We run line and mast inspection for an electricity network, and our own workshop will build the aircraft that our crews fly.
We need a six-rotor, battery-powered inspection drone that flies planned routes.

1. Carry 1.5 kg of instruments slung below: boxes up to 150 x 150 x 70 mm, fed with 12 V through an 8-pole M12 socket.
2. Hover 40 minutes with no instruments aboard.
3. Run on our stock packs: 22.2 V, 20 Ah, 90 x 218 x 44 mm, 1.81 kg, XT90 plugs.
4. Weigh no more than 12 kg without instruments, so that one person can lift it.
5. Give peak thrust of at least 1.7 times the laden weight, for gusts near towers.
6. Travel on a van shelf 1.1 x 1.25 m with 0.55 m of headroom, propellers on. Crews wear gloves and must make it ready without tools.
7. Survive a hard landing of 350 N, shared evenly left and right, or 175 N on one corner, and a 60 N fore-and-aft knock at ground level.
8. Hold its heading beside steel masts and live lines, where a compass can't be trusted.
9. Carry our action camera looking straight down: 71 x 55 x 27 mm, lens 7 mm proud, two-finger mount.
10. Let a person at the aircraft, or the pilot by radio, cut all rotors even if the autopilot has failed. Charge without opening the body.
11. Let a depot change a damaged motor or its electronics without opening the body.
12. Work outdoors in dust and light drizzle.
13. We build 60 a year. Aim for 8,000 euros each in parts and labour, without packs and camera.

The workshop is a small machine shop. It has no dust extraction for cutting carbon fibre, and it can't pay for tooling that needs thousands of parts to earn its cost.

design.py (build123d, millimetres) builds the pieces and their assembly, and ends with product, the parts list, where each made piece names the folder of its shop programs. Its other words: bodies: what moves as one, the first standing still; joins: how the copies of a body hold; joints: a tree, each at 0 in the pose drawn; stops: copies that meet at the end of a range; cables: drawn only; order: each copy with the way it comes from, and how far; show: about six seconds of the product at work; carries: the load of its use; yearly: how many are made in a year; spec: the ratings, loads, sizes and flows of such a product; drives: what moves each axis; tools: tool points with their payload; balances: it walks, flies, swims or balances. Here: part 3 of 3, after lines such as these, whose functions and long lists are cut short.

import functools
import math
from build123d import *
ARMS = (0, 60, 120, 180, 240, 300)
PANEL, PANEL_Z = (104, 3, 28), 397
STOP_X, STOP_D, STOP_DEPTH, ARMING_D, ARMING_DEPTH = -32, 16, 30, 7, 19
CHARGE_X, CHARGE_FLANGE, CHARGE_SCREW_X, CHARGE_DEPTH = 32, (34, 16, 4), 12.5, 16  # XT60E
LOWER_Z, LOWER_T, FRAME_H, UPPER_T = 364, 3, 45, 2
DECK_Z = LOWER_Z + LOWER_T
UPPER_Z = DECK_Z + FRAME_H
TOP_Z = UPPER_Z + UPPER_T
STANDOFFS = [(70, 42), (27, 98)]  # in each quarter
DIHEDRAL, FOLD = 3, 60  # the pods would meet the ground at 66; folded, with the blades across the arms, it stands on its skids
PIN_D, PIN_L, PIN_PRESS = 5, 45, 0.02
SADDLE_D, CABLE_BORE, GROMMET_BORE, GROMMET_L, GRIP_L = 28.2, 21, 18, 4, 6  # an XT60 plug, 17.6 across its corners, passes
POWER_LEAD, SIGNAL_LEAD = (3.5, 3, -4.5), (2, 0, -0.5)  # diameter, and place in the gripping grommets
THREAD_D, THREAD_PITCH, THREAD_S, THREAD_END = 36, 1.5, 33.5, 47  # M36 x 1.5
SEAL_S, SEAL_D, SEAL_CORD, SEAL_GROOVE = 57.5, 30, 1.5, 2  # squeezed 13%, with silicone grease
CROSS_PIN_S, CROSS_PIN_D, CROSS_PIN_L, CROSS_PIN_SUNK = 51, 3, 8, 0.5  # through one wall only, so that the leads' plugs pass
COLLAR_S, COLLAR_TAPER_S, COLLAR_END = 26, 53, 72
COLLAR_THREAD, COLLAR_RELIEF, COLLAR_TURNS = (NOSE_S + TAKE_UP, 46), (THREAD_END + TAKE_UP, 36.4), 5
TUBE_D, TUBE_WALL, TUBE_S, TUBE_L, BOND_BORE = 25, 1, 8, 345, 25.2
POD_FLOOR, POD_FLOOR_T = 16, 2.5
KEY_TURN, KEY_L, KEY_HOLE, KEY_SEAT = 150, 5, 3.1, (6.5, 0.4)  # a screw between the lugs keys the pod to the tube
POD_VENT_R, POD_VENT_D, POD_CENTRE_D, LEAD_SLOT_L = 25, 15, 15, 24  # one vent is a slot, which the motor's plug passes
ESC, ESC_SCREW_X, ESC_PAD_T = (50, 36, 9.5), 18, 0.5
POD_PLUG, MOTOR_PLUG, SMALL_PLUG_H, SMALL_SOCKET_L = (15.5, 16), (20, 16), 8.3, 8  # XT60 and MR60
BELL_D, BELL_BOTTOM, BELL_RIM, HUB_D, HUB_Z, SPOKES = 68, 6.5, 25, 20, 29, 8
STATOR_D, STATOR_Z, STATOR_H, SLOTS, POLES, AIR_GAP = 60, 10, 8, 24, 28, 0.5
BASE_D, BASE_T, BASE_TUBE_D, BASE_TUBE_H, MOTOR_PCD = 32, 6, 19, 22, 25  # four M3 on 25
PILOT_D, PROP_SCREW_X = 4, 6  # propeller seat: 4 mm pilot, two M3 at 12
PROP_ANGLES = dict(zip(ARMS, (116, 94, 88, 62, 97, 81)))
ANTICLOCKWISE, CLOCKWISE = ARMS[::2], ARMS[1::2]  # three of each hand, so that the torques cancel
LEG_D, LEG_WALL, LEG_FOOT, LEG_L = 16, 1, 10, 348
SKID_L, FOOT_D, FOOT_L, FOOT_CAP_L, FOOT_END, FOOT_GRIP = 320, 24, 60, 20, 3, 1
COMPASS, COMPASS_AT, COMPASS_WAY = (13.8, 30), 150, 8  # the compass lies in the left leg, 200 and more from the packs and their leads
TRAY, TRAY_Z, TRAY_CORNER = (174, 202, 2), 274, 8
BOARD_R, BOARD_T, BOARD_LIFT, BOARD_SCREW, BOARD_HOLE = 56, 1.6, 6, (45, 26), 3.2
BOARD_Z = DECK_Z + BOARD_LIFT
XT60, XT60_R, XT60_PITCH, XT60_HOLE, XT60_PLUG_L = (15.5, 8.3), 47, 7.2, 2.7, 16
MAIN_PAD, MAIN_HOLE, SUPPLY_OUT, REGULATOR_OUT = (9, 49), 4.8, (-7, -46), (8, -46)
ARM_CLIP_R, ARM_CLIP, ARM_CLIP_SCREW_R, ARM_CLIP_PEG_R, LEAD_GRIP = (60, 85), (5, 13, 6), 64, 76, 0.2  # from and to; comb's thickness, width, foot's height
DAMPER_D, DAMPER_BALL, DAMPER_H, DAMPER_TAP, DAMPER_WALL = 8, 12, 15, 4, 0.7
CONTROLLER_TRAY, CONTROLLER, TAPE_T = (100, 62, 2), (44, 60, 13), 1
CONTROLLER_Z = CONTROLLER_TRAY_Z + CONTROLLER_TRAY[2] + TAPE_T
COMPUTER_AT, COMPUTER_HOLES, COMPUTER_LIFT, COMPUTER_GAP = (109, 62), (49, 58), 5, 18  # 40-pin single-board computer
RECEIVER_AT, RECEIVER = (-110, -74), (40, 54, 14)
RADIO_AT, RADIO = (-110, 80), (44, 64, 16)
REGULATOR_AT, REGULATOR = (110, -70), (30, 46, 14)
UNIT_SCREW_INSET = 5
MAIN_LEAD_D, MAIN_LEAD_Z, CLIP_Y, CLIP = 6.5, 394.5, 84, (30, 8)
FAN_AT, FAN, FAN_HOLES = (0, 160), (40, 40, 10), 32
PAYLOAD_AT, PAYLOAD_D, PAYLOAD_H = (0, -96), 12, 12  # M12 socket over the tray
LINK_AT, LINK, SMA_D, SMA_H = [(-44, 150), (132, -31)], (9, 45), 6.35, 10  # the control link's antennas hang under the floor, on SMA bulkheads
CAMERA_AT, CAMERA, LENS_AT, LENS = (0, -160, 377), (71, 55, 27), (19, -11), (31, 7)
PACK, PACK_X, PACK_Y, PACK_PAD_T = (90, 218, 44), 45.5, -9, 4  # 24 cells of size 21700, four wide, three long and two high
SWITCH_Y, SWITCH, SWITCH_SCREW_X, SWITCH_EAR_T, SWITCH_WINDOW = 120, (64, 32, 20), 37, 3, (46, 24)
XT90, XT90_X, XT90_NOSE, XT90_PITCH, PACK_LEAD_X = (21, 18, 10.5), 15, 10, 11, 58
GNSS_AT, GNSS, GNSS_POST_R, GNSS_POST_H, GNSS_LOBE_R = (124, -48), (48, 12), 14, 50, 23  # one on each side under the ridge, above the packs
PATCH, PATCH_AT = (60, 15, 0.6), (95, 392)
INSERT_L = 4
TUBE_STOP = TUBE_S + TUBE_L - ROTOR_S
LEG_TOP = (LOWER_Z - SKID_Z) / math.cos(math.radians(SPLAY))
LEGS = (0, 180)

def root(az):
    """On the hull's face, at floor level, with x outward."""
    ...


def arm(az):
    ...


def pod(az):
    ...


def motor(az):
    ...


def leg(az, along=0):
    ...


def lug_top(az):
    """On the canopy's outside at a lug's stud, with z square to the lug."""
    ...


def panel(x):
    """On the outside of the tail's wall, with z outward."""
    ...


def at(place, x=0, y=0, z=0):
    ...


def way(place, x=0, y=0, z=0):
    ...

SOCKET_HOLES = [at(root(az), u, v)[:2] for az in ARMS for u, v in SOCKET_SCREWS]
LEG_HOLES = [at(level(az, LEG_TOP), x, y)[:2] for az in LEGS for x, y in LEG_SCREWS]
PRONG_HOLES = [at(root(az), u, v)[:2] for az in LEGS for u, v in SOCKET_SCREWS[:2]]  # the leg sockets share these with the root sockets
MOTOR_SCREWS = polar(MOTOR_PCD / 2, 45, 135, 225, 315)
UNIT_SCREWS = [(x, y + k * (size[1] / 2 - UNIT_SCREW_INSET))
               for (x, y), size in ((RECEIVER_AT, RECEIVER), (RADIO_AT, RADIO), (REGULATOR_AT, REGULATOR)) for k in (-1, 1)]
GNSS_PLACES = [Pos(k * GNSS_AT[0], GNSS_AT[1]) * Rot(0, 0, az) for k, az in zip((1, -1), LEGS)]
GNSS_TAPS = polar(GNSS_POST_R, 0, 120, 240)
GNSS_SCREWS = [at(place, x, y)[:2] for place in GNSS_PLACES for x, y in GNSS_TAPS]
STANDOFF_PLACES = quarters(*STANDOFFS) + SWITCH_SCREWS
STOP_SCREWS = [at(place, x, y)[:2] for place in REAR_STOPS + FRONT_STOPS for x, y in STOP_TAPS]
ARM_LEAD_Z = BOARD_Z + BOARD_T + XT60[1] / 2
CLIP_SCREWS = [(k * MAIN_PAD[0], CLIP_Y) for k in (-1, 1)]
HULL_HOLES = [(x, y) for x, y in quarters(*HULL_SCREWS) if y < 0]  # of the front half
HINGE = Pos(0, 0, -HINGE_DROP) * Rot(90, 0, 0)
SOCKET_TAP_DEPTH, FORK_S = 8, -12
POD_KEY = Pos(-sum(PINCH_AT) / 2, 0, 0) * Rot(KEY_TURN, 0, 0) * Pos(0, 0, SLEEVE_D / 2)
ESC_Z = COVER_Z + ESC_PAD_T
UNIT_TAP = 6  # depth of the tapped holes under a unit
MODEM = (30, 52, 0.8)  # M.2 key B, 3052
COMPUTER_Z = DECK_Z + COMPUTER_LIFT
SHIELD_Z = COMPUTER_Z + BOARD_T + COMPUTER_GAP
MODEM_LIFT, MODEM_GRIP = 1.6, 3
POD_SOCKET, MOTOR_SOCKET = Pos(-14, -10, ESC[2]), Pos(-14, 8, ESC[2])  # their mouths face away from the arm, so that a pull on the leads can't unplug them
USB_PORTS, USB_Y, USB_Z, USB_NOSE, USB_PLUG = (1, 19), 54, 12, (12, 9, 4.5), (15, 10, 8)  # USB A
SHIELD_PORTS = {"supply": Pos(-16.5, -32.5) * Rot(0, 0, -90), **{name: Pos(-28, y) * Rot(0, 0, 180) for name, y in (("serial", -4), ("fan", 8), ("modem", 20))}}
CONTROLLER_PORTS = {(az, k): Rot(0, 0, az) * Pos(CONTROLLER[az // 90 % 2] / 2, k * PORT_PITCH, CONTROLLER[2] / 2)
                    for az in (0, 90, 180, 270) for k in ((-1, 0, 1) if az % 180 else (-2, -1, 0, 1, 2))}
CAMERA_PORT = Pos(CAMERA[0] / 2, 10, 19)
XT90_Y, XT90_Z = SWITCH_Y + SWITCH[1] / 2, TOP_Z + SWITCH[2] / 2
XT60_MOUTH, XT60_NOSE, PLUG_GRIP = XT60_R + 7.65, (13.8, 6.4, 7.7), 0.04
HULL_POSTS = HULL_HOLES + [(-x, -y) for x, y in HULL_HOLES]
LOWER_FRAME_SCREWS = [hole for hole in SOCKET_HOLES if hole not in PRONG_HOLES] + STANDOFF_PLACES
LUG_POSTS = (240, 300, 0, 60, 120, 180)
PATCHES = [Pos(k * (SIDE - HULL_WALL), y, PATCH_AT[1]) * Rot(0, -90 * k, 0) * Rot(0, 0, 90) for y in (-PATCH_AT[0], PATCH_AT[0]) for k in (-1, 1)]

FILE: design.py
# ---------------------------------------------------------------- product


def copies(name, count, group=0):
    """The names of one group of a piece's copies."""
    return [f"{name}-{group * count + k + 1}" for k in range(count)]


def of_arm(i, *names):
    per_arm = {"Hinge bush": 2, "Drag washer": 2, "Hinge spring": 2, "Pod pinch screw": 2, "Cover screw": 3, "Speed controller screw": 2, "Motor bearing": 2,
               "Motor screw": 4, "Propeller screw": 2}
    return [copy for name in names for copy in copies(name, per_arm.get(name, 1), i)]


def propeller(i):
    return f"{'Clockwise' if ARMS[i] in CLOCKWISE else 'Anticlockwise'} propeller-{i // 2 + 1}"


def made(name, material, finish, **more):
    return {name: {"folder": name.lower().replace(" ", "_"), "material": material, "finish": finish, **more}}


def bought(name, sold_as, finish, material, grams, **more):
    return {name: {"bought": sold_as, "finish": finish, "material": material, "grams": grams, **more}}


def thread(d, pitch, start, end, male=False):
    return {"male": male, "d": d, "pitch": pitch, "from": list(start), "to": list(end)}


def tapped(points, depth, z=0, d=3, pitch=0.5):
    return [thread(d, pitch, (x, y, z), (x, y, z + depth)) for x, y in points]


def unit_taps(size):
    return tapped([(0, k * (size[1] / 2 - UNIT_SCREW_INSET)) for k in (-1, 1)], UNIT_TAP)


def put(names, source=(0, 0, 1), travel=60, **more):
    return {"put": [names] if isinstance(names, str) else names, "from": list(source), "travel": travel, **more}


def first(*names):
    return {"put": list(names)}


ABOVE, BELOW, EAST, WEST, AFT, FORE = (0, 0, 1), (0, 0, -1), (1, 0, 0), (-1, 0, 0), (0, 1, 0), (0, -1, 0)
ALUMINIUM, HARD_ALUMINIUM, SHEET, BRONZE, LAMINATE = "aluminium 6061-T6", "aluminium 7075-T6", "aluminium 5052-H32", "phosphor bronze", "phenolic laminate"
ANODISED, CARBON, BLACK, WHITE = "#3c3c3c anodised aluminium", "#1c1c1c plastic", "#3a3a3a plastic", "#f2f2f0 plastic"
MOTOR = "brushless outrunner motor 6008, 320 rpm/V, 22.2 V 35 A, 24 slots 28 poles"
MOTOR_FIXED, MOTOR_MOVING = ("Motor base", "Motor stator", "Motor winding", "Motor bearing"), ("Motor shaft", "Motor bell", "Motor magnets")
SCREWS = {
    "ISO7380 M3x6": ("Speed controller screw", "Cover screw", "Controller tray screw", "Cradle screw", "Upper plate screw"),
    "ISO7380 M3x8": ("Lower frame screw", "Upper frame screw", "Hull screw", "Motor screw", "Unit screw", "Arm clip screw", "Charging socket screw"),
    "ISO7380 M3x12": ("Propeller screw", "T screw", "Clamp screw", "Main switch screw"),
    "ISO7380 M3x14": ("Board screw",),
    "ISO7380 M3x16": ("Prong screw",),
    "ISO7380 M3x18": ("Fan screw",),
    "ISO10642 M3x6": ("Tray screw",),
    "ISO4762 M2x3": ("Modem screw",),
    "ISO10511 M3": ("Fan nut",),
    "ISO7380 M2.5x6": ("Modem board screw",),
    "ISO7380 M2.5x16": ("Computer screw",),
    "ISO7380 M4x10": ("Leg socket screw",),
    f"ISO7380 M3x{KEY_L}": ("Pod key screw",),
    "ISO4762 M3x16": ("Pod pinch screw",),
    "ISO4762 M3x12": ("Leg pinch screw",),
    "ISO4762 M5x25": ("Camera screw",),
    "ISO7040 M5": ("Camera nut",),
    f"ISO2338 {PIN_D}x{PIN_L}": ("Hinge pin",),
    f"ISO2338 {CROSS_PIN_D}x{CROSS_PIN_L}": ("Cross pin",),
}
EACH_ARM = range(len(ARMS))
FRAME_SCREWS = len(SOCKET_HOLES) + 4 * len(STANDOFFS)
HULL_HALVES = ("Hull half-1", "Tail half-1")
STOPS = copies("Pack stop", 2) + copies("Key stop", 2)
DAMPER_TAPS = tapped([(0, 0)], DAMPER_TAP) + tapped([(0, 0)], -DAMPER_TAP, DAMPER_H)


def arm_steps(i):
    """Each arm is bonded and pinned on the bench, and its finished harness is drawn through. It is hinged, locked and given its pod. The pod's leads hang out
    far enough to be plugged into the controller before its cover goes on."""
    place, one = arm(ARMS[i]), lambda name: of_arm(i, name)
    out, inward, up, down, left, right = (way(place, *v) for v in ((1, 0, 0), (-1, 0, 0), ABOVE, BELOW, (0, 1, 0), (0, -1, 0)))
    return [
        put(one("Socket grommet"), out, 50),
        {"group": f"arm {i + 1}", "steps": [
            first(*one("Arm spigot")), put(one("Centre bush"), right, 25),
            *[put(one(name)[k], side, 15) for name in ("Hinge bush", "Drag washer", "Hinge spring") for k, side in enumerate((right, left))],
            put(one("Collar seal"), out, 45), put(one("Arm tube"), out, 80), put(one("Cross pin"), up, 15), put(one("Spigot grommet"), inward, 15)]},
        put(f"@arm {i + 1}", out, 60), put(one("Hinge pin"), left, 60), put(one("Lock collar"), out, TUBE_L + 10),
        {"group": f"pod {i + 1}", "steps": [first(*one("Motor pod")), put(of_arm(i, *MOTOR_FIXED, *MOTOR_MOVING), up, 30), put(one("Motor screw"), down, 50)]},
        put(f"@pod {i + 1}", out, 70), put(one("Pod key screw"), way(place * POD_KEY, z=1), 20), put(one("Pod pinch screw"), left, 30),
        {"put": one("Pod grommet"), "path": [way(place, 12), way(place, z=-40)]},
        {"group": f"controller {i + 1}", "steps": [
            first(*one("Pod cover")), put(one("Thermal pad"), up, 10), put(one("Speed controller"), up, 20), put(one("Speed controller screw"), down, 15),
            put(one("Motor plug"), out, 10), put(one("Pod plug"), out, 10)]},
        put(f"@controller {i + 1}", down, 25), put(one("Cover screw"), down, 15),
        {"put": one("Arm plug"), "path": [way(root(ARMS[i]), 8.5), (0, 0, 50)]},
    ]

def leg_steps(i):
    place, one, two = leg(LEGS[i]), lambda name: copies(name, 1, i), lambda name: copies(name, 2, i)
    out, inward, up, down, left, right = (way(place, *v) for v in ((1, 0, 0), (-1, 0, 0), ABOVE, BELOW, (0, 1, 0), (0, -1, 0)))
    return [
        {"group": f"bracket {i + 1}", "steps": [first(*one("Tray bracket")), put(two("Tray insert"), ABOVE, 10)]},
        {"group": f"leg {i + 1}", "steps": [
            first(*one("T fitting")), put(one("Skid"), left, SKID_L), put(two("Skid sleeve")[0], left, 70),
            put(two("Skid sleeve")[1], right, 70), put(one("Leg"), up, 40), put(two("T screw"), inward, 20), *([put("Compass-1", up, LEG_L)] if i else []),
            put(two("Clamp half")[0], out, 20), put(two("Clamp half")[1], inward, 20), put(two("Clamp screw")[0], out, 20), put(two("Clamp screw")[1], inward, 20),
            put(f"@bracket {i + 1}", up, 130), put(one("Leg socket"), up, 40), put(two("Leg pinch screw"), inward, 20)]},
    ]


ORDER = [
    first("Lower plate-1"), put(copies("Root socket", 6)), put(copies("Standoff", len(STANDOFF_PLACES))),
    put(copies("Lower frame screw", len(LOWER_FRAME_SCREWS)), BELOW, 15),
    *[step for i in EACH_ARM for step in (
        {"group": f"arm clip {i + 1}", "steps": [first(*of_arm(i, "Arm clip")), put(of_arm(i, "Arm clip insert"), BELOW, 10)]}, put(f"@arm clip {i + 1}"))],
    put(copies("Arm clip screw", 6), BELOW, 15),
    {"group": "power board", "steps": [first("Power board-1"), put(copies("Arm socket", 6), ABOVE, 15)]},
    put(copies("Board spacer", 4)), put("@power board"), put(copies("Controller damper", 4)), put(copies("Board screw", 4), BELOW, 25),
    put("Controller tray-1"), put(copies("Controller tray screw", 4)), put("Controller tape-1"), put("Flight controller-1"),
    {"group": "lead clip", "steps": [first("Lead clip-1"), put(copies("Clip insert", 2), BELOW, 10)]},
    put("@lead clip"), put("Fan-1"), put(copies("Fan screw", 4), BELOW, 25), put(copies("Fan nut", 4)),
    put(["RTK receiver-1", "Control radio-1", "Regulator-1"]), put(copies("Unit screw", len(UNIT_SCREWS + CLIP_SCREWS)), BELOW, 15),
    put(["Payload socket-1", *copies("Link antenna", 2)], BELOW, 25), put(["Payload socket nut-1", *copies("Link antenna nut", 2)], ABOVE, 20),
    {"group": "camera", "steps": [
        first("Camera cradle-1"), put(copies("Camera damper", 4), BELOW, 15), put(copies("Cradle screw", 4), ABOVE, 15), put("Camera-1", ABOVE, 40),
        put("Camera screw-1", (1, 0, 0), 30), put("Camera nut-1", (-1, 0, 0), 15)]},
    put("@camera"), put(copies("Cradle screw", 4, 1), BELOW, 15),
    *leg_steps(0), *leg_steps(1),
    {"group": "landing gear", "steps": [first("Tray-1"), put("@leg 1", (1, 0, 0), 40), put("@leg 2", (-1, 0, 0), 40), put(copies("Tray screw", 4), ABOVE, 12)]},
    put("@landing gear", BELOW, 60), put(copies("Leg socket screw", len(LEG_HOLES))), put(copies("Prong screw", len(PRONG_HOLES)), BELOW, 20),
    put(copies("Computer spacer", 4)), put("Computer-1"), put(copies("Computer standoff", 4)), put(copies("Computer screw", 4), BELOW, 40),
    {"group": "modem", "steps": [first("Modem board-1"), put("Modem-1", (0, 1, 0), 60), put("Modem screw-1", ABOVE, 15)]},
    put("@modem"), put(copies("Modem board screw", 4)), {"put": copies("USB plug", 2), "path": [(0, 9.5, 0), (0, 0, 40)]},
    *[step for i in EACH_ARM for step in arm_steps(i)],
    *[step for i in (0, 1) for step in (
        {"group": f"hull {i + 1}", "steps": [
            first(HULL_HALVES[i]), put(copies("Hull insert", len(HULL_HOLES), i), BELOW, 10),
            *[put(f"{name}-{k + 1}", way(lug_top(LUG_POSTS[k]), z=1), 15) for k in range(3 * i, 3 * i + 3) for name in ("Canopy receptacle", "Stud retainer")],
            *[put(f"Cellular antenna-{k + 1}", way(PATCHES[k], z=1), 10) for k in (2 * i, 2 * i + 1)],
            *([put("Stop button-1", AFT, 35), put(["Stop button nut-1", "Arming button-1", "Charging socket-1"], FORE, 35),
               put(["Button nut-1", *copies("Charging socket screw", 2)], AFT, 15)] if i else [])]},
        put(f"@hull {i + 1}", ABOVE, 110))],
    put(copies("Hull screw", len(HULL_POSTS)), BELOW, 15),
    *[{"group": f"satellite antenna {i + 1}", "steps": [first(f"Satellite antenna-{i + 1}"), put(copies("Antenna post", 3, i), BELOW, 15)]} for i in (0, 1)],
    *[{"group": f"stop {i + 1}", "steps": [first(stop), put(copies("Stop insert", 2, i), BELOW, 10)]} for i, stop in enumerate(STOPS)],
    {"group": "upper plate", "steps": [
        first("Upper plate-1"), *[put(f"@satellite antenna {i + 1}", ABOVE, 15) for i in (0, 1)], *[put(f"@stop {i + 1}", ABOVE, 15) for i in range(len(STOPS))],
        put(copies("Upper plate screw", len(GNSS_SCREWS + STOP_SCREWS)), BELOW, 15), put(copies("Battery pad", 8), ABOVE, 10)]},
    put("@upper plate"), put(copies("Upper frame screw", FRAME_SCREWS), ABOVE, 15), put("Main switch-1"), put(copies("Main switch screw", 2), ABOVE, 20), put("Gasket-1"),
    put(copies("Battery", 2)), {"put": copies("Battery strap", 2), "in_place": "threaded"},
    # The plugs go in with the stop button struck; the drives stay dead until it is let go, after the propellers are on
    put(copies("Battery plug", 2), AFT, 14), put("Canopy-1", ABOVE, 80),
    *[put(f"Canopy stud-{k + 1}", way(lug_top(az), z=1), 15, turn={"at": at(lug_top(az)), "axis": way(lug_top(az), z=1), "angle": -90}) for k, az in enumerate(LUG_POSTS)],
    *[put(names, way(arm(ARMS[i]), z=1), 20) for i in EACH_ARM for names in ([propeller(i)], of_arm(i, "Cap plate"), of_arm(i, "Propeller screw"))],
]

JOINS = [
    *[[a, b, "glue"] for a, b in (("Controller tape-1", "Controller tray-1"), ("Flight controller-1", "Controller tape-1"), ("Compass-1", "Leg-2"),
                                   *[("Gasket-1", half) for half in HULL_HALVES])],
    *[[copy, "Upper plate-1", "glue"] for copy in copies("Battery pad", 8)],
    # The straps close by hook and loop
    *[[strap, pack, "tie"] for strap in copies("Battery strap", 2) for pack in copies("Battery", 2)],
    # Plugs are held by their sprung contacts and pull out by hand
    *[[copy, host, "press"] for plug, host in (("Battery plug", "Main switch-1"), ("USB plug", "Computer-1")) for copy in copies(plug, 2)],
    *[[*of_arm(i, *mates), "press"] for i in EACH_ARM for mates in (("Arm plug", "Arm socket"), ("Pod plug", "Speed controller"), ("Motor plug", "Speed controller"))],
    # The inserts and receptacles are knurled and melted in
    *[[copy, host, "press"] for insert, count, hosts in (
        ("Hull insert", len(HULL_HOLES), HULL_HALVES), ("Canopy receptacle", 3, HULL_HALVES), ("Tray insert", 2, copies("Tray bracket", 2)),
        ("Clip insert", 2, ["Lead clip-1"]), ("Arm clip insert", 1, copies("Arm clip", 6)), ("Stop insert", 2, STOPS))
      for i, host in enumerate(hosts) for copy in copies(insert, count, i)],
    *[join for i in (0, 1) for join in (
        *[[copy, HULL_HALVES[i], "glue"] for copy in copies("Cellular antenna", 2, i)],
        *[[copy, f"Skid-{i + 1}", "press"] for copy in copies("Skid sleeve", 2, i)],
        *[[f"T fitting-{i + 1}", f"{name}-{i + 1}", "glue"] for name in ("Leg", "Skid")],
        *[[copy, f"Leg-{i + 1}", "clamp"] for copy in (f"Leg socket-{i + 1}", f"T fitting-{i + 1}", *copies("Clamp half", 2, i))])],
    *[join for i in EACH_ARM for join in (
        *[[*of_arm(i, *pressed), "press"] for pressed in (("Hinge pin", "Root socket"), ("Pod grommet", "Motor pod"))],
        *[[copy, f"Arm spigot-{i + 1}", "press"] for copy in of_arm(i, "Hinge bush", "Centre bush", "Cross pin", "Spigot grommet")],
        *[[*of_arm(i, *bonded), "glue"] for bonded in (("Arm tube", "Arm spigot"), ("Thermal pad", "Pod cover"), ("Socket grommet", "Root socket"))],
        [*of_arm(i, "Motor pod", "Arm tube"), "clamp"], [f"Arm socket-{i + 1}", "Power board-1", "solder"])],
]

# With its blades parked across it, an arm is lowered by hand against the hinge's springs. A collar leaves its thread after eight turns, and then slides on the tube
UNLOCKED = 360 * COLLAR_TURNS
PARKED = {az: 90 - angle for az, angle in PROP_ANGLES.items()}
JOINTS = [joint for i, az in enumerate(ARMS) for joint in (
    {"name": f"fold {i + 1}", "type": "hinge", "on": "frame", "moves": f"arm {i + 1}", "at": at(arm(az) * HINGE), "axis": way(arm(az), y=1), "range": [0, FOLD],
     "after": {f"lock {i + 1}": UNLOCKED, f"rotor {i + 1}": PARKED[az]}, "holds_by": of_arm(i, "Lock collar", "Root socket")},
    {"name": f"lock {i + 1}", "type": "screw", "on": f"arm {i + 1}", "moves": f"collar {i + 1}", "at": at(arm(az), COLLAR_S), "axis": way(arm(az), 1),
     "pitch": THREAD_PITCH, "range": [0, 2 * UNLOCKED], "comes_out": True, "holds_by": of_arm(i, "Collar seal", "Lock collar")},
    {"name": f"rotor {i + 1}", "type": "hinge", "on": f"arm {i + 1}", "moves": f"rotor {i + 1}", "at": at(motor(az)), "axis": way(motor(az), z=1)})]


def every(joint, value):
    return {f"{joint} {i + 1}": value for i in EACH_ARM}


def spin(turns, parked=False):
    """Neighbours turn opposite ways; parked, the blades lie across their arms."""
    return {f"rotor {i + 1}": 360 * turns * (-1 if az in CLOCKWISE else 1) + parked * PARKED[az] for i, az in enumerate(ARMS)}


def cable(d, colour, *through):
    return {"d": d, "finish": f"{colour} rubber", "through": [[body, list(point), list(heading)] for body, point, heading in through]}


def inside(d, colour, *through):
    return cable(d, colour, *[("frame", point, heading) for point, heading in through])


def loom(*through, cores=("red", "white", "black"), d=1.4, across=ABOVE):
    """Plus, signal and return, lying side by side."""
    shifts = [Vector(across) * d * (k - (len(cores) - 1) / 2) for k in range(len(cores))]
    return [inside(d, colour, *[(at(Pos(shift), *point), heading) for point, heading in through]) for colour, shift in zip(cores, shifts)]


def pair(*through, d=1.8, across=ABOVE):
    return loom(*through, cores=("red", "black"), d=d, across=across)


def leaving(place):
    """A lead's first point, in a socket whose mouth faces +x."""
    return at(place), way(place, 1)


def entering(place):
    return at(place), way(place, -1)


def port(az, k):
    """A socket of the flight controller."""
    return Pos(0, 0, CONTROLLER_Z) * CONTROLLER_PORTS[az, k]


def shield_port(name):
    return Pos(*COMPUTER_AT, SHIELD_Z + BOARD_T + 3) * SHIELD_PORTS[name]


def unit_port(centre, size, az, across=0):
    """The socket of a cased unit that faces that way."""
    end = az // 90 % 2
    return Pos(*centre, DECK_Z + size[2] / 2 + (2 if end else -2)) * Rot(0, 0, az) * Pos(size[end] / 2 + 2, across)


def arm_cables(i):
    """Two 14 AWG leads and a signal pair from the centre to the pod's plug, and the motor's three phase leads. The arm's leads are gripped in the hull's clip, in
    the spigot and in the pod. 
    In the pod, both sets make a turn that lets the cover down by 40 mm."""
    az, body = ARMS[i], f"arm {i + 1}"
    spoke, face, place, hub = Rot(0, 0, az), root(az), arm(az), pod(az)
    outward, along, up = way(spoke, 1), way(place, 1), way(place, z=1)
    pod_plug, motor_plug = (hub * Pos(0, 0, ESC_Z) * socket * Pos(length, 0, SMALL_PLUG_H / 2)
                            for socket, (_, length) in ((POD_SOCKET, POD_PLUG), (MOTOR_SOCKET, MOTOR_PLUG)))

    def run(eye_y, eye_z, y, z, wide, pin):
        """From the clip's eye, through the grommets at y and z, and round the pod to the plug's pin."""
        low = POD_SOCKET.position.Y + pin
        return [*[("frame", at(spoke, r, eye_y, eye_z), outward) for r in (ARM_CLIP_R[1] - ARM_CLIP[0], ARM_CLIP_R[1] + 1)],
                *([("frame", at(face, HUMP_U[0], eye_y, eye_z), outward)] if az % 180 else []),
                ("frame", at(face, HUMP_U[1], eye_y, (eye_z + HUMP_Z) / 2), way(spoke, 1, 0, 3)), ("frame", at(face, HUMP_U[2], eye_y, HUMP_Z), outward),
                ("frame", at(face, DIP_U, eye_y, DIP_Z), outward),
                ("frame", at(place, FORK_S, y, z), along), *[(body, at(place, s, y, z), along) for s in (0, CROSS_PIN_S)],
                *[(body, at(hub, TUBE_STOP + s, y, -z), along) for s in (-20, GRIP_L)], (body, at(hub, 3, wide, 4), along),
                (body, at(hub, 3 + (wide - low) / 2, (wide + low) / 2, 0.5), way(place, 0, -4, -1)), (body, at(pod_plug, 0, pin), way(place, -1))]

    power = [cable(POWER_LEAD[0], colour, ("frame", at(spoke, XT60_MOUTH + XT60_PLUG_L, k * XT60_PITCH / 2, ARM_LEAD_Z), outward),
                   *run(k * XT60_PITCH / 2, ARM_LEAD_Z, k * POWER_LEAD[1], POWER_LEAD[2], 18 + 3 * k, -k * XT60_PITCH / 2)) for k, colour in ((1, "red"), (-1, "black"))]
    socket, bend = {0: ((0, 0), 0), 60: ((0, 2), 1), 120: ((180, -2), -1), 180: ((180, 0), 0), 240: ((180, 2), 1), 300: ((0, -2), -1)}[az]
    signal = cable(SIGNAL_LEAD[0], "white", ("frame", *leaving(port(*socket))), ("frame", at(spoke, 46, -11 * bend, SIGNAL_Z), way(spoke, 1, 0.6 * bend)),
                   *run(0, ARM_LEAD_Z + 6.5, *SIGNAL_LEAD[1:], 18, 0))
    phases = [cable(2.4, "black", (body, at(motor_plug, 0, 6 * k), along), (body, at(hub, 26 + 3 * k, -4, -3.5), way(place, 0, -1)),
                    (body, at(hub, 12, -POD_VENT_R - 3 * k, 1), way(place, -1, 0, 0.2)), *[(body, at(hub, 0, -POD_VENT_R - 3 * k, z), up) for z in (13, POD_FLOOR + STATOR_Z - 2.5)])
              for k in (-1, 0, 1)]
    return [*power, signal, *phases]


def pack_cables(k):
    """Two 10 AWG leads and the thermistor's pair make a half turn behind the pack, which leaves the plug free to be pulled."""
    end, radius, back = PACK_Y + PACK[1] / 2, (PACK_LEAD_X - XT90_X) / 2, XT90_Y + XT90[1]
    return [inside(d, colour, ((k * (PACK_LEAD_X + x), end, XT90_Z + 9), AFT), ((k * (PACK_LEAD_X + x), back, XT90_Z + 6), AFT),
                   ((k * (XT90_X + radius), back + radius + x, XT90_Z + 3), (-k, 0, 0)), ((k * (XT90_X - x), back, XT90_Z), FORE))
            for d, colour, x in ((5, "red", k * XT90_PITCH / 2), (5, "black", -k * XT90_PITCH / 2), (1.5, "white", 0))]


HUMP_U, HUMP_Z = (-68, -54, -40), UPPER_Z - 4
DIP_U, DIP_Z = -10, 388  # in the socket's fork: slack for the signal pair, which lies furthest from the hinge
BOARD_TOP, SIGNAL_Z, FLOOR_RUN = BOARD_Z + BOARD_T, CONTROLLER_Z + CONTROLLER[2] / 2, DECK_Z + 6
MODEM_Z, CEILING_RUN = SHIELD_Z + BOARD_T + 2, UPPER_Z - 4
USB_OUT = [(COMPUTER_AT[0] + x, COMPUTER_AT[1] + USB_Y + USB_PLUG[1] / 2, COMPUTER_Z + BOARD_T + USB_Z + USB_PLUG[2] / 2) for x in USB_PORTS]
GNSS_FEEDS = [[(at(place, z=z), ABOVE) for z in (UPPER_Z, TOP_Z + GNSS_POST_H)] for place in GNSS_PLACES]

# Supply rails
#   22.2 V, 54 A in hover and 162 A peak: two fused packs, 10 AWG to the XT90 plugs, main switch with its current sensor, 8 AWG to the power board.
#   22.2 V, 9 A in hover and 27 A peak an arm: power board, XT60, 14 AWG, XT60, 40 A speed controller limited to 27 A, MR60, motor. No brakes or encoders.
#   25.2 V, 20 A: charging socket, 14 AWG, the main switch's fused inlet on its pack side. The packs balance their own cells.
#   5 V, 3 A, from the power board's step-down: flight controller, and through it RTK receiver with its antennas, compass and control radio.
#   5 V, 5 A, from the regulator on the power board's fused outlet: 5G board, and through it computer, modem, camera and fan. 12 V, 2 A, from the same: payload socket.
# Stop circuit
#   The main switch conducts only while its loop is shut: the stop button's break contact, in series with the control radio's own cut-off contact. Either cuts
#   all drives without a command from the flight controller, and the switch stays off until the button has been struck and let go, which is also how the aircraft is switched on.
#   The radio can't open its contact without the 5 V that it draws through the flight controller; it still needs a feed of its own from the power board.
# Signals
#   Flight controller: a pair to each speed controller; serial or CAN leads to computer, RTK receiver, compass, control radio and payload socket; the arming
#   button; current and pack temperatures from the main switch. Heading comes from the two satellite antennas, 248 apart, with the compass in reserve.
#   USB joins the computer to modem and camera. Coaxial leads join receiver, radio and modem to their antennas.
CABLES = [
    *[lead for i in EACH_ARM for lead in arm_cables(i)], *pack_cables(-1), *pack_cables(1),
    *[inside(MAIN_LEAD_D, colour, ((k * MAIN_PAD[0], SWITCH_Y + 6, TOP_Z), BELOW), ((k * MAIN_PAD[0], SWITCH_Y - 16, MAIN_LEAD_Z), FORE),
             ((k * MAIN_PAD[0], MAIN_PAD[1] + 23, MAIN_LEAD_Z), FORE), ((k * MAIN_PAD[0], MAIN_PAD[1], BOARD_TOP), BELOW)) for k, colour in ((1, "red"), (-1, "black"))],
    # main switch: charging socket, stop button, radio's cut-off, flight controller
    *[inside(POWER_LEAD[0], colour, ((18, SWITCH_Y + 4 - 3 * k, TOP_Z), BELOW), ((23 + 3 * k, SWITCH_Y + 24, PANEL_Z), (1, 3, 0)),
             (at(panel(CHARGE_X + k * XT60_PITCH / 2), z=-CHARGE_DEPTH), AFT)) for k, colour in ((1, "red"), (-1, "black"))],
    *pair(((-18, SWITCH_Y + 8, TOP_Z), BELOW), ((-24, SWITCH_Y + 24, PANEL_Z + 1), (-1, 2, 0)), (at(panel(STOP_X), z=-STOP_DEPTH), AFT), d=1.4, across=EAST),
    *pair(((-18, SWITCH_Y, TOP_Z), BELOW), ((-34, 109, 400), (-3, -1, 0)), ((-60, 94, 390), (-2, -1, -1)), entering(unit_port(RADIO_AT, RADIO, 0, 6)), d=1.4, across=AFT),
    *loom(((-18, SWITCH_Y - 8, TOP_Z), BELOW), ((-19, 96, 403), FORE), ((-19, 62, 402), FORE), entering(port(90, 1)), d=1.2, across=EAST),
    *pair((at(panel(0), z=-ARMING_DEPTH), FORE), ((0, CLIP_Y, 402), FORE), entering(port(90, 0)), d=1.2, across=EAST),
    # 5 V and 12 V rails
    *loom(((*SUPPLY_OUT, BOARD_TOP + 6), ABOVE), ((-4, -49, 392), ABOVE), entering(port(270, 0)), d=1.8, across=EAST),
    *pair(((*REGULATOR_OUT, BOARD_TOP + 6), ABOVE), ((28, -56, 394), (2, -1, 0)), entering(unit_port(REGULATOR_AT, REGULATOR, 180)), across=AFT),
    *pair(leaving(unit_port(REGULATOR_AT, REGULATOR, 90)), ((92, -14, 398), (-0.3, 1, 0.3)), entering(shield_port("supply")), across=EAST),
    *pair(leaving(unit_port(REGULATOR_AT, REGULATOR, 270)), ((92, -108, 382), (-1, 0, 0.3)), ((50, -90, 392), WEST), ((16, -88, 393), (-2, -1, 0)),
          ((PAYLOAD_AT[0] + 3, PAYLOAD_AT[1], DECK_Z + PAYLOAD_H), BELOW), d=1.4, across=AFT),
    *pair(leaving(shield_port("fan")), ((58, 104, 390), (-1, 2, -0.3)), ((44, 140, 376), (-1, 1.5, -0.5)), ((FAN[0] / 2, FAN_AT[1] - 8, DECK_Z + 4), WEST), d=1),
    # data
    *loom(leaving(port(0, 1)), ((54, 36, SIGNAL_Z + 2), (1, 2, 0)), entering(shield_port("serial")), d=1),
    *loom(leaving(port(270, -1)), ((-40, -56, SIGNAL_Z - 4), (-2, -1, -0.5)), entering(unit_port(RECEIVER_AT, RECEIVER, 0))),
    *loom(leaving(port(180, -1)), ((-56, 44, SIGNAL_Z - 2), (-1, 2, -0.5)), entering(unit_port(RADIO_AT, RADIO, 0, -5))),
    inside(2, "white", leaving(port(270, 1)), ((4, -78, SIGNAL_Z), (-0.3, -1, 0)), ((PAYLOAD_AT[0] - 2, PAYLOAD_AT[1], DECK_Z + PAYLOAD_H), BELOW)),
    inside(2, "white", *[(at(leg(LEGS[1], along)), way(leg(LEGS[1]), z=1)) for along in (COMPASS_AT + COMPASS[1], LEG_TOP - 12)],
           ((at(leg(LEGS[1], LEG_TOP))[0] - 0.5, 0, DECK_Z), ABOVE), ((-87, -11, 375), (0, -1, 0.3)), ((-72, -22, 390), (1, 0, 0.8)), ((-50, -14, SIGNAL_Z), EAST),
           entering(port(180, 1))),
    inside(3, "black", (USB_OUT[0], ABOVE), ((92, 118, 402), (-3, -1, 0)), ((67, 96, 399), (-0.3, -1, 0)), entering(shield_port("modem"))),
    inside(3, "black", (USB_OUT[1], ABOVE), ((112, 110, CEILING_RUN), (-2, -1, 0)), ((60, 66, CEILING_RUN), (-1, -2, 0)), ((56, -60, CEILING_RUN), FORE),
           ((54, -134, 400), (-0.2, -1, -0.3)), entering(Pos(*CAMERA_AT) * CAMERA_PORT)),
    # antennas
    inside(2.8, "black", leaving(unit_port(RECEIVER_AT, RECEIVER, 90)), ((-116, -35, 388), (-0.3, 0, 1)), *GNSS_FEEDS[1]),
    inside(2.8, "black", leaving(unit_port(RECEIVER_AT, RECEIVER, 270)), ((-92, -116, 388), (1, 0, 0.8)), ((-44, -108, 403), EAST), ((44, -108, 403), EAST),
           ((110, -64, 396), (1, 1, 0)), *GNSS_FEEDS[0]),
    inside(2, "black", leaving(unit_port(RADIO_AT, RADIO, 90)), ((-92, 124, FLOOR_RUN), EAST), ((-64, 126, FLOOR_RUN), EAST), ((-48, 140, 384), (1, 2, 0.3)),
           ((*LINK_AT[0], LOWER_Z + SMA_H), BELOW)),
    inside(2, "black", leaving(unit_port(RADIO_AT, RADIO, 270)), ((-92, 28, 392), (1, -0.5, 1)), ((-60, -10, CEILING_RUN - 3), (1, -3, 0)), ((0, -56, CEILING_RUN - 3), EAST),
           ((76, -31, CEILING_RUN - 3), EAST), ((120, -31, 392), (1, 0, -0.6)), ((*LINK_AT[1], LOWER_Z + SMA_H), BELOW)),
    inside(1.2, "black", ((COMPUTER_AT[0] + 10, COMPUTER_AT[1] + MODEM[1] / 2, MODEM_Z), AFT), ((132, 100, MODEM_Z + 1), EAST), (at(PATCHES[3], z=PATCH[2]), EAST)),
    inside(1.2, "black", ((COMPUTER_AT[0] - 6, COMPUTER_AT[1] + MODEM[1] / 2, MODEM_Z), (0, 1, 1)), ((92, 100, CEILING_RUN - 3), WEST), ((0, 88, CEILING_RUN), WEST),
           (at(PATCHES[2], z=PATCH[2]), WEST)),
    inside(1.2, "black", ((COMPUTER_AT[0] + 14, COMPUTER_AT[1] - MODEM[1] / 2, MODEM_Z), (0, -1, 1)), ((100, 23, CEILING_RUN), WEST), ((62, 0, CEILING_RUN), FORE),
           ((92, -36, CEILING_RUN), (1, -1, 0)), (at(PATCHES[1], z=PATCH[2]), EAST)),
    inside(1.2, "black", ((COMPUTER_AT[0] - 13, COMPUTER_AT[1] - MODEM[1] / 2 + 2, MODEM_Z + 1), ABOVE), ((76, 27, CEILING_RUN), WEST),
           ((30, -20, CEILING_RUN), (-2, -1, 0)), ((-80, -76, CEILING_RUN), (-3, -1, 0)),
           (at(PATCHES[0], z=PATCH[2]), WEST)),
]

product = {
    "name": "Six-rotor inspection drone",
    "yearly": 60,
    "pieces": {
        **made("Canopy", "ASA", WHITE), **made("Gasket", "foam", "#3a3a3a rubber"), **made("Hull half", "PA12", BLACK), **made("Tail half", "PA12", BLACK),
        **made("Lower plate", LAMINATE, CARBON), **made("Upper plate", LAMINATE, CARBON), **made("Controller tray", LAMINATE, CARBON), **made("Tray", LAMINATE, CARBON),
        **made("Root socket", ALUMINIUM, ANODISED), **made("Drag washer", BRONZE, BRONZE),
        **made("Lock collar", "acetal (POM)", WHITE, threads=[thread(THREAD_D, THREAD_PITCH, (COLLAR_THREAD[0], 0, 0), (COLLAR_THREAD[1], 0, 0))]),
        **made("Arm spigot", ALUMINIUM, ANODISED, threads=[thread(THREAD_D, THREAD_PITCH, (THREAD_S, 0, 0), (THREAD_END, 0, 0), True)]),
        **made("Arm tube", ALUMINIUM, "#6a6a6a anodised aluminium"), **made("Motor pod", ALUMINIUM, ANODISED),
        **made("Pod cover", SHEET, "aluminium"), **made("Cap plate", SHEET, ANODISED),
        **made("Leg socket", ALUMINIUM, ANODISED), **made("Leg", HARD_ALUMINIUM, "#6a6a6a anodised aluminium"), **made("T fitting", ALUMINIUM, ANODISED),
        **made("Skid", HARD_ALUMINIUM, "#303030 anodised aluminium"),
        **made("Skid sleeve", "rubber EPDM", "#3c3c3c rubber"), **made("Clamp half", ALUMINIUM, ANODISED), **made("Tray bracket", "PA12", BLACK),
        **made("Camera cradle", "PA12", BLACK), **made("Lead clip", "PA12", BLACK), **made("Power board", "FR4", "green plastic"),
        **made("Arm clip", "PA12", BLACK), **made("Pack stop", "PA12", BLACK), **made("Key stop", "PA12", BLACK),
        **{name: {"bought": sold_as, "material": "stainless steel 304", "finish": "blackened steel"} for sold_as, names in SCREWS.items() for name in names},
        **{name: {"bought": f"INSERT M3x{INSERT_L}"} for name in ("Hull insert", "Tray insert", "Clip insert", "Arm clip insert", "Stop insert")},
        **bought("Canopy stud", "captive quarter-turn stud 4 x 12, painted wing head", "#f2f2f0 paint", "stainless steel", 4.7),
        **bought("Canopy receptacle", "knurled heat-set insert 8 x 10 with a quarter-turn receptacle, 70 N", "brass", "brass", 2.5),
        **bought("Stud retainer", "rubber retaining washer for a 4 mm stud", "black rubber", "rubber EPDM", 0.05),
        "Collar seal": {"bought": f"ORING {SEAL_D}x{SEAL_CORD}", "material": "rubber NBR"},
        **bought("Socket grommet", f"rubber cable bush {CABLE_BORE} x {GROMMET_BORE} x {GROMMET_L}", "black rubber", "rubber EPDM", 0.4),
        **{name: {"bought": f"slit three-hole cable grommet {CABLE_BORE} x {GRIP_L}", "finish": "black rubber", "material": "rubber EPDM", "grams": 2.2}
           for name in ("Spigot grommet", "Pod grommet")},
        **bought("Hinge spring", "disc spring DIN 2093 A14, 14 x 7.2 x 0.8, 1.1 high when free", "steel", "stainless spring steel 301", 0.7, flexible=True),
        **bought("Hinge bush", "polymer plain bush 5 x 7 x 10", "#d8d0b0 plastic", "acetal (POM)", 0.3),
        **bought("Centre bush", "polymer plain bush 5 x 7 x 8", "#d8d0b0 plastic", "acetal (POM)", 0.2),
        **bought("Motor base", MOTOR, ANODISED, "aluminium", 14, threads=tapped(MOTOR_SCREWS, BASE_T)),
        **bought("Motor stator", MOTOR, "#2a2a2a paint", "electrical steel", 58), **bought("Motor winding", MOTOR, "#4a2414 paint", "copper", 42),
        **bought("Motor bearing", MOTOR, "steel", "bearing steel", 3.5), **bought("Motor shaft", MOTOR, "steel", "stainless steel", 6),
        **bought("Motor bell", MOTOR, ANODISED, "aluminium", 33, threads=tapped([(-PROP_SCREW_X, 0), (PROP_SCREW_X, 0)], BASE_TUBE_H + 1 - HUB_Z, HUB_Z)),
        **bought("Motor magnets", MOTOR, "steel", "neodymium", 20),
        **bought("Anticlockwise propeller", "carbon propeller 18.5 x 6.3 inch, anticlockwise", CARBON, "carbon fibre", 33),
        **bought("Clockwise propeller", "carbon propeller 18.5 x 6.3 inch, clockwise", CARBON, "carbon fibre", 33),
        **bought("Speed controller", "potted brushless speed controller 6S 40 A", "#303840 paint", "aluminium", 30,
                 threads=tapped([(-ESC_SCREW_X, 0), (ESC_SCREW_X, 0)], UNIT_TAP)),
        **bought("Pod plug", "XT60 cable plug with two signal pins, 30 A lasting, 60 A peak", "#e8c020 plastic", "PA6", 3.2),
        **bought("Motor plug", "MR60 cable plug, 30 A lasting, 60 A peak", "#e8c020 plastic", "PA6", 3.5),
        **bought("Thermal pad", "adhesive thermal pad 0.5 mm", "#8fa8c8 rubber", "silicone", 1),
        **bought("Standoff", "hexagon standoff M3 x 45, tapped", "#b01828 anodised aluminium", "aluminium", 2.4, threads=tapped([(0, 0)], FRAME_H)),
        **bought("Computer standoff", "hexagon standoff M2.5 x 18, tapped", "aluminium", "aluminium", 0.6, threads=tapped([(0, 0)], COMPUTER_GAP, d=2.5, pitch=0.45)),
        **bought("Antenna post", "hexagon standoff M3 x 50, with stud", "#b01828 anodised aluminium", "aluminium", 3.2,
                 threads=[*tapped([(0, 0)], GNSS_POST_H / 2), thread(3, 0.5, (0, 0, GNSS_POST_H), (0, 0, GNSS_POST_H + 5), True)]),
        **bought("Board spacer", "nylon spacer 6 x 3.2 x 6", "white plastic", "PA6", 0.2),
        **bought("Computer spacer", "nylon spacer 5 x 2.7 x 5", "white plastic", "PA6", 0.1),
        # The 57 g flight controller rides at 27 Hz and the 168 g camera at 25 Hz, against 64 Hz once a turn and 127 Hz blade pass
        **bought("Controller damper", "hollow silicone damping ball 12 x 15, M3 tapped, 0.4 N/mm", "#8fa8c8 rubber", "silicone", 1.2, threads=DAMPER_TAPS),
        **bought("Camera damper", "hollow silicone damping ball 12 x 15, M3 tapped, 1 N/mm", "black rubber", "silicone", 1.2, threads=DAMPER_TAPS),
        **bought("Controller tape", "double-sided foam tape 1 mm", "grey plastic", "foam", 1),
        **bought("Flight controller", "flight controller with gyros, accelerometers and barometer, 5 V 2.5 W", "#d86a1c plastic", "ABS", 40),
        **bought("Computer", "single-board computer 85 x 56, 5 V 7 W", "green plastic", "FR4", 55),
        **bought("USB plug", "angled USB A cable plug", "black plastic", "PVC", 3),
        **bought("Modem board", "5G add-on board with M.2 key B socket, 5 V 1 W", "#1c3c8c plastic", "FR4", 24,
                 threads=tapped([(0, MODEM[1] / 2)], -BOARD_T - MODEM_LIFT, BOARD_T + MODEM_LIFT, d=2, pitch=0.4)),
        **bought("Modem", "5G modem M.2 3052 with heat sink, 3.3 V 4 W", "aluminium", "aluminium", 20),
        **bought("RTK receiver", "RTK satellite receiver for two antennas, with heading, 5 V 1 W", "#404850 paint", "aluminium", 36, threads=unit_taps(RECEIVER)),
        **bought("Control radio", "frequency-hopping control radio 5.8 GHz with cut-off contact, for two transmitters, 5 V 3 W", "#303030 paint", "aluminium", 55, threads=unit_taps(RADIO)),
        **bought("Regulator", "step-down regulator 6S to 5 V 5 A and 12 V 2 A", "#303840 paint", "aluminium", 24, threads=unit_taps(REGULATOR)),
        **bought("Main switch", "solid-state battery switch 6S 200 A with precharge, current sensor and two XT90 inlets", "#303840 paint", "aluminium", 85),
        **bought("Fan", "fan 40 x 40 x 10, 5 V 0.6 W", "black plastic", "PBT-GF30", 14),
        **bought("Stop button", "latching emergency stop button 16 mm, one break contact, 30 V 1 A", "#c0281e plastic", "PA6", 14,
                 threads=[thread(STOP_D, 1, (0, 0, 0), (0, 0, -10), True)]),
        **bought("Stop button nut", "panel nut M16 x 1", "black plastic", "PA6", 0.5, threads=tapped([(0, 0)], 3, d=STOP_D, pitch=1)),
        **bought("Charging socket", "XT60E-F panel socket, 30 A lasting", "#e8c020 plastic", "PA6", 6,
                 threads=tapped([(k * CHARGE_SCREW_X, 0) for k in (-1, 1)], -CHARGE_FLANGE[2], -PANEL[1])),
        **bought("Payload socket", "panel socket M12, 8 poles, 30 V 2 A", "steel", "brass", 10, threads=[thread(PAYLOAD_D, 1, (0, 0, 0), (0, 0, LOWER_T + 8), True)]),
        **bought("Payload socket nut", "panel nut M12 x 1", "steel", "brass", 2, threads=tapped([(0, 0)], 3, d=PAYLOAD_D, pitch=1)),
        **bought("Arming button", "panel push button 7 mm, 5 V", "black plastic", "PA6", 2, threads=[thread(ARMING_D, 0.75, (0, 0, -PANEL[1]), (0, 0, 3), True)]),
        **bought("Button nut", "panel nut M7 x 0.75", "steel", "brass", 0.5, threads=tapped([(0, 0)], 1.8, d=ARMING_D, pitch=0.75)),
        **bought("Link antenna", "stub antenna 5.8 GHz on an SMA bulkhead", "black plastic", "ABS", 6, threads=[thread(SMA_D, 0.706, (0, 0, 0), (0, 0, SMA_H), True)]),
        **bought("Link antenna nut", "SMA bulkhead nut 1/4-36", "brass", "brass", 0.4, threads=tapped([(0, 0)], 2, d=SMA_D, pitch=0.706)),
        **bought("Cellular antenna", "adhesive flat antenna 5G, 60 x 15", "black plastic", "PET", 1),
        **bought("Satellite antenna", "dual-band RTK antenna with ground plane, 5 V", "#202020 plastic", "ASA", 32, threads=tapped(GNSS_TAPS, UNIT_TAP)),
        **bought("Compass", "potted three-axis magnetometer probe, CAN, 5 V", "black plastic", "PA6", 5),
        **bought("Camera", "action camera 71 x 55 x 34, 5 V 4 W", "#24282c plastic", "PC", 150),
        **bought("Arm socket", "XT60PW-F board socket 60 A", "#e8c020 plastic", "PA6", 4), **bought("Arm plug", "XT60 cable plug 60 A", "#e8c020 plastic", "PA6", 3),
        **bought("Battery plug", "XT90(2+2) cable plug with two signal pins, 45 A lasting, 90 A peak", "#e8c020 plastic", "PA6", 8),
        **bought("Battery", "lithium battery pack 6S4P 22.2 V 20 Ah, with 80 A fuse, protection, balancer and thermistor", "#20344c plastic", "lithium cells", 1810),
        **bought("Battery pad", "adhesive foam strip 14 x 4", "black rubber", "foam", 0.5),
        **bought("Battery strap", "hook-and-loop battery strap 20 mm", "#181818 plastic", "fabric", 8, flexible=True),
    },
    "bodies": {
        "frame": ["Lower plate-1"],
        **{f"arm {i + 1}": of_arm(i, "Arm spigot", "Hinge bush", "Collar seal", "Spigot grommet", "Arm tube", "Cross pin", "Motor pod", "Pod grommet",
                                  "Pod pinch screw", "Pod cover", "Cover screw", "Thermal pad", "Speed controller", "Speed controller screw", "Motor screw",
                                  "Pod key screw", "Centre bush", "Pod plug", "Motor plug", *MOTOR_FIXED) for i in EACH_ARM},
        **{f"collar {i + 1}": of_arm(i, "Lock collar") for i in EACH_ARM},
        **{f"rotor {i + 1}": [*of_arm(i, *MOTOR_MOVING, "Cap plate", "Propeller screw"), propeller(i)] for i in EACH_ARM},
    },
    "joins": JOINS,
    "joints": JOINTS,

    "stops": [{"joint": f"fold {i + 1}", "at": angle, "between": of_arm(i, "Arm spigot", "Root socket")} for i in EACH_ARM for angle in (0, FOLD)],
    # 320 rpm/V gives 0.03 N m/A. Hover takes 13 A, or 15 A with the payload; 20 A is rated, and the limit of 27 A gives 35 N at 5,500 rpm
    "drives": [{"joint": f"rotor {i + 1}", "by": of_arm(i, "Motor stator", "Motor bell"), "rated": 0.6, "peak": 0.81, "speed": 33000, "brake": False} for i in EACH_ARM],
    "tools": [{"on": "Tray-1", "at": [0, 0, TRAY_Z + TRAY[2]], "payload_kg": 1.5}],
    "carries": [{"on": ["Tray-1"], "newtons": 15}],
    "balances": True,
    "cables": CABLES,
    "order": ORDER,
    "show": [
        {"move": spin(1), "seconds": 1}, {"move": spin(6), "seconds": 2.2, "steady": True}, {"move": spin(7, parked=True), "seconds": 0.8},
        {"move": every("lock", UNLOCKED), "seconds": 0.7}, {"move": every("fold", FOLD), "seconds": 0.9}, {"move": every("fold", 0), "seconds": 0.9},
        {"move": every("lock", 0), "seconds": 0.5},
    ],
    "spec": {"grams": 9400, "volts": 22.2, "watts": 1190, "run_hours": 0.67, "loads": [
        # brief loads: a motor's full thrust at 30 A on a side arm and a corner arm, a skid's half of a landing at three times the laden weight, level and on one foot, and a knock along a skid
        *[{"on": f"Motor base-{i + 1}", "newtons": 39, "way": way(motor(az), z=1)} for i, az in enumerate(ARMS[:2])],
        {"on": "Skid-1", "newtons": 175, "way": ABOVE}, {"on": "Skid sleeve-1", "newtons": 175, "way": ABOVE}, {"on": "Skid-1", "newtons": 60, "way": AFT}]},
}
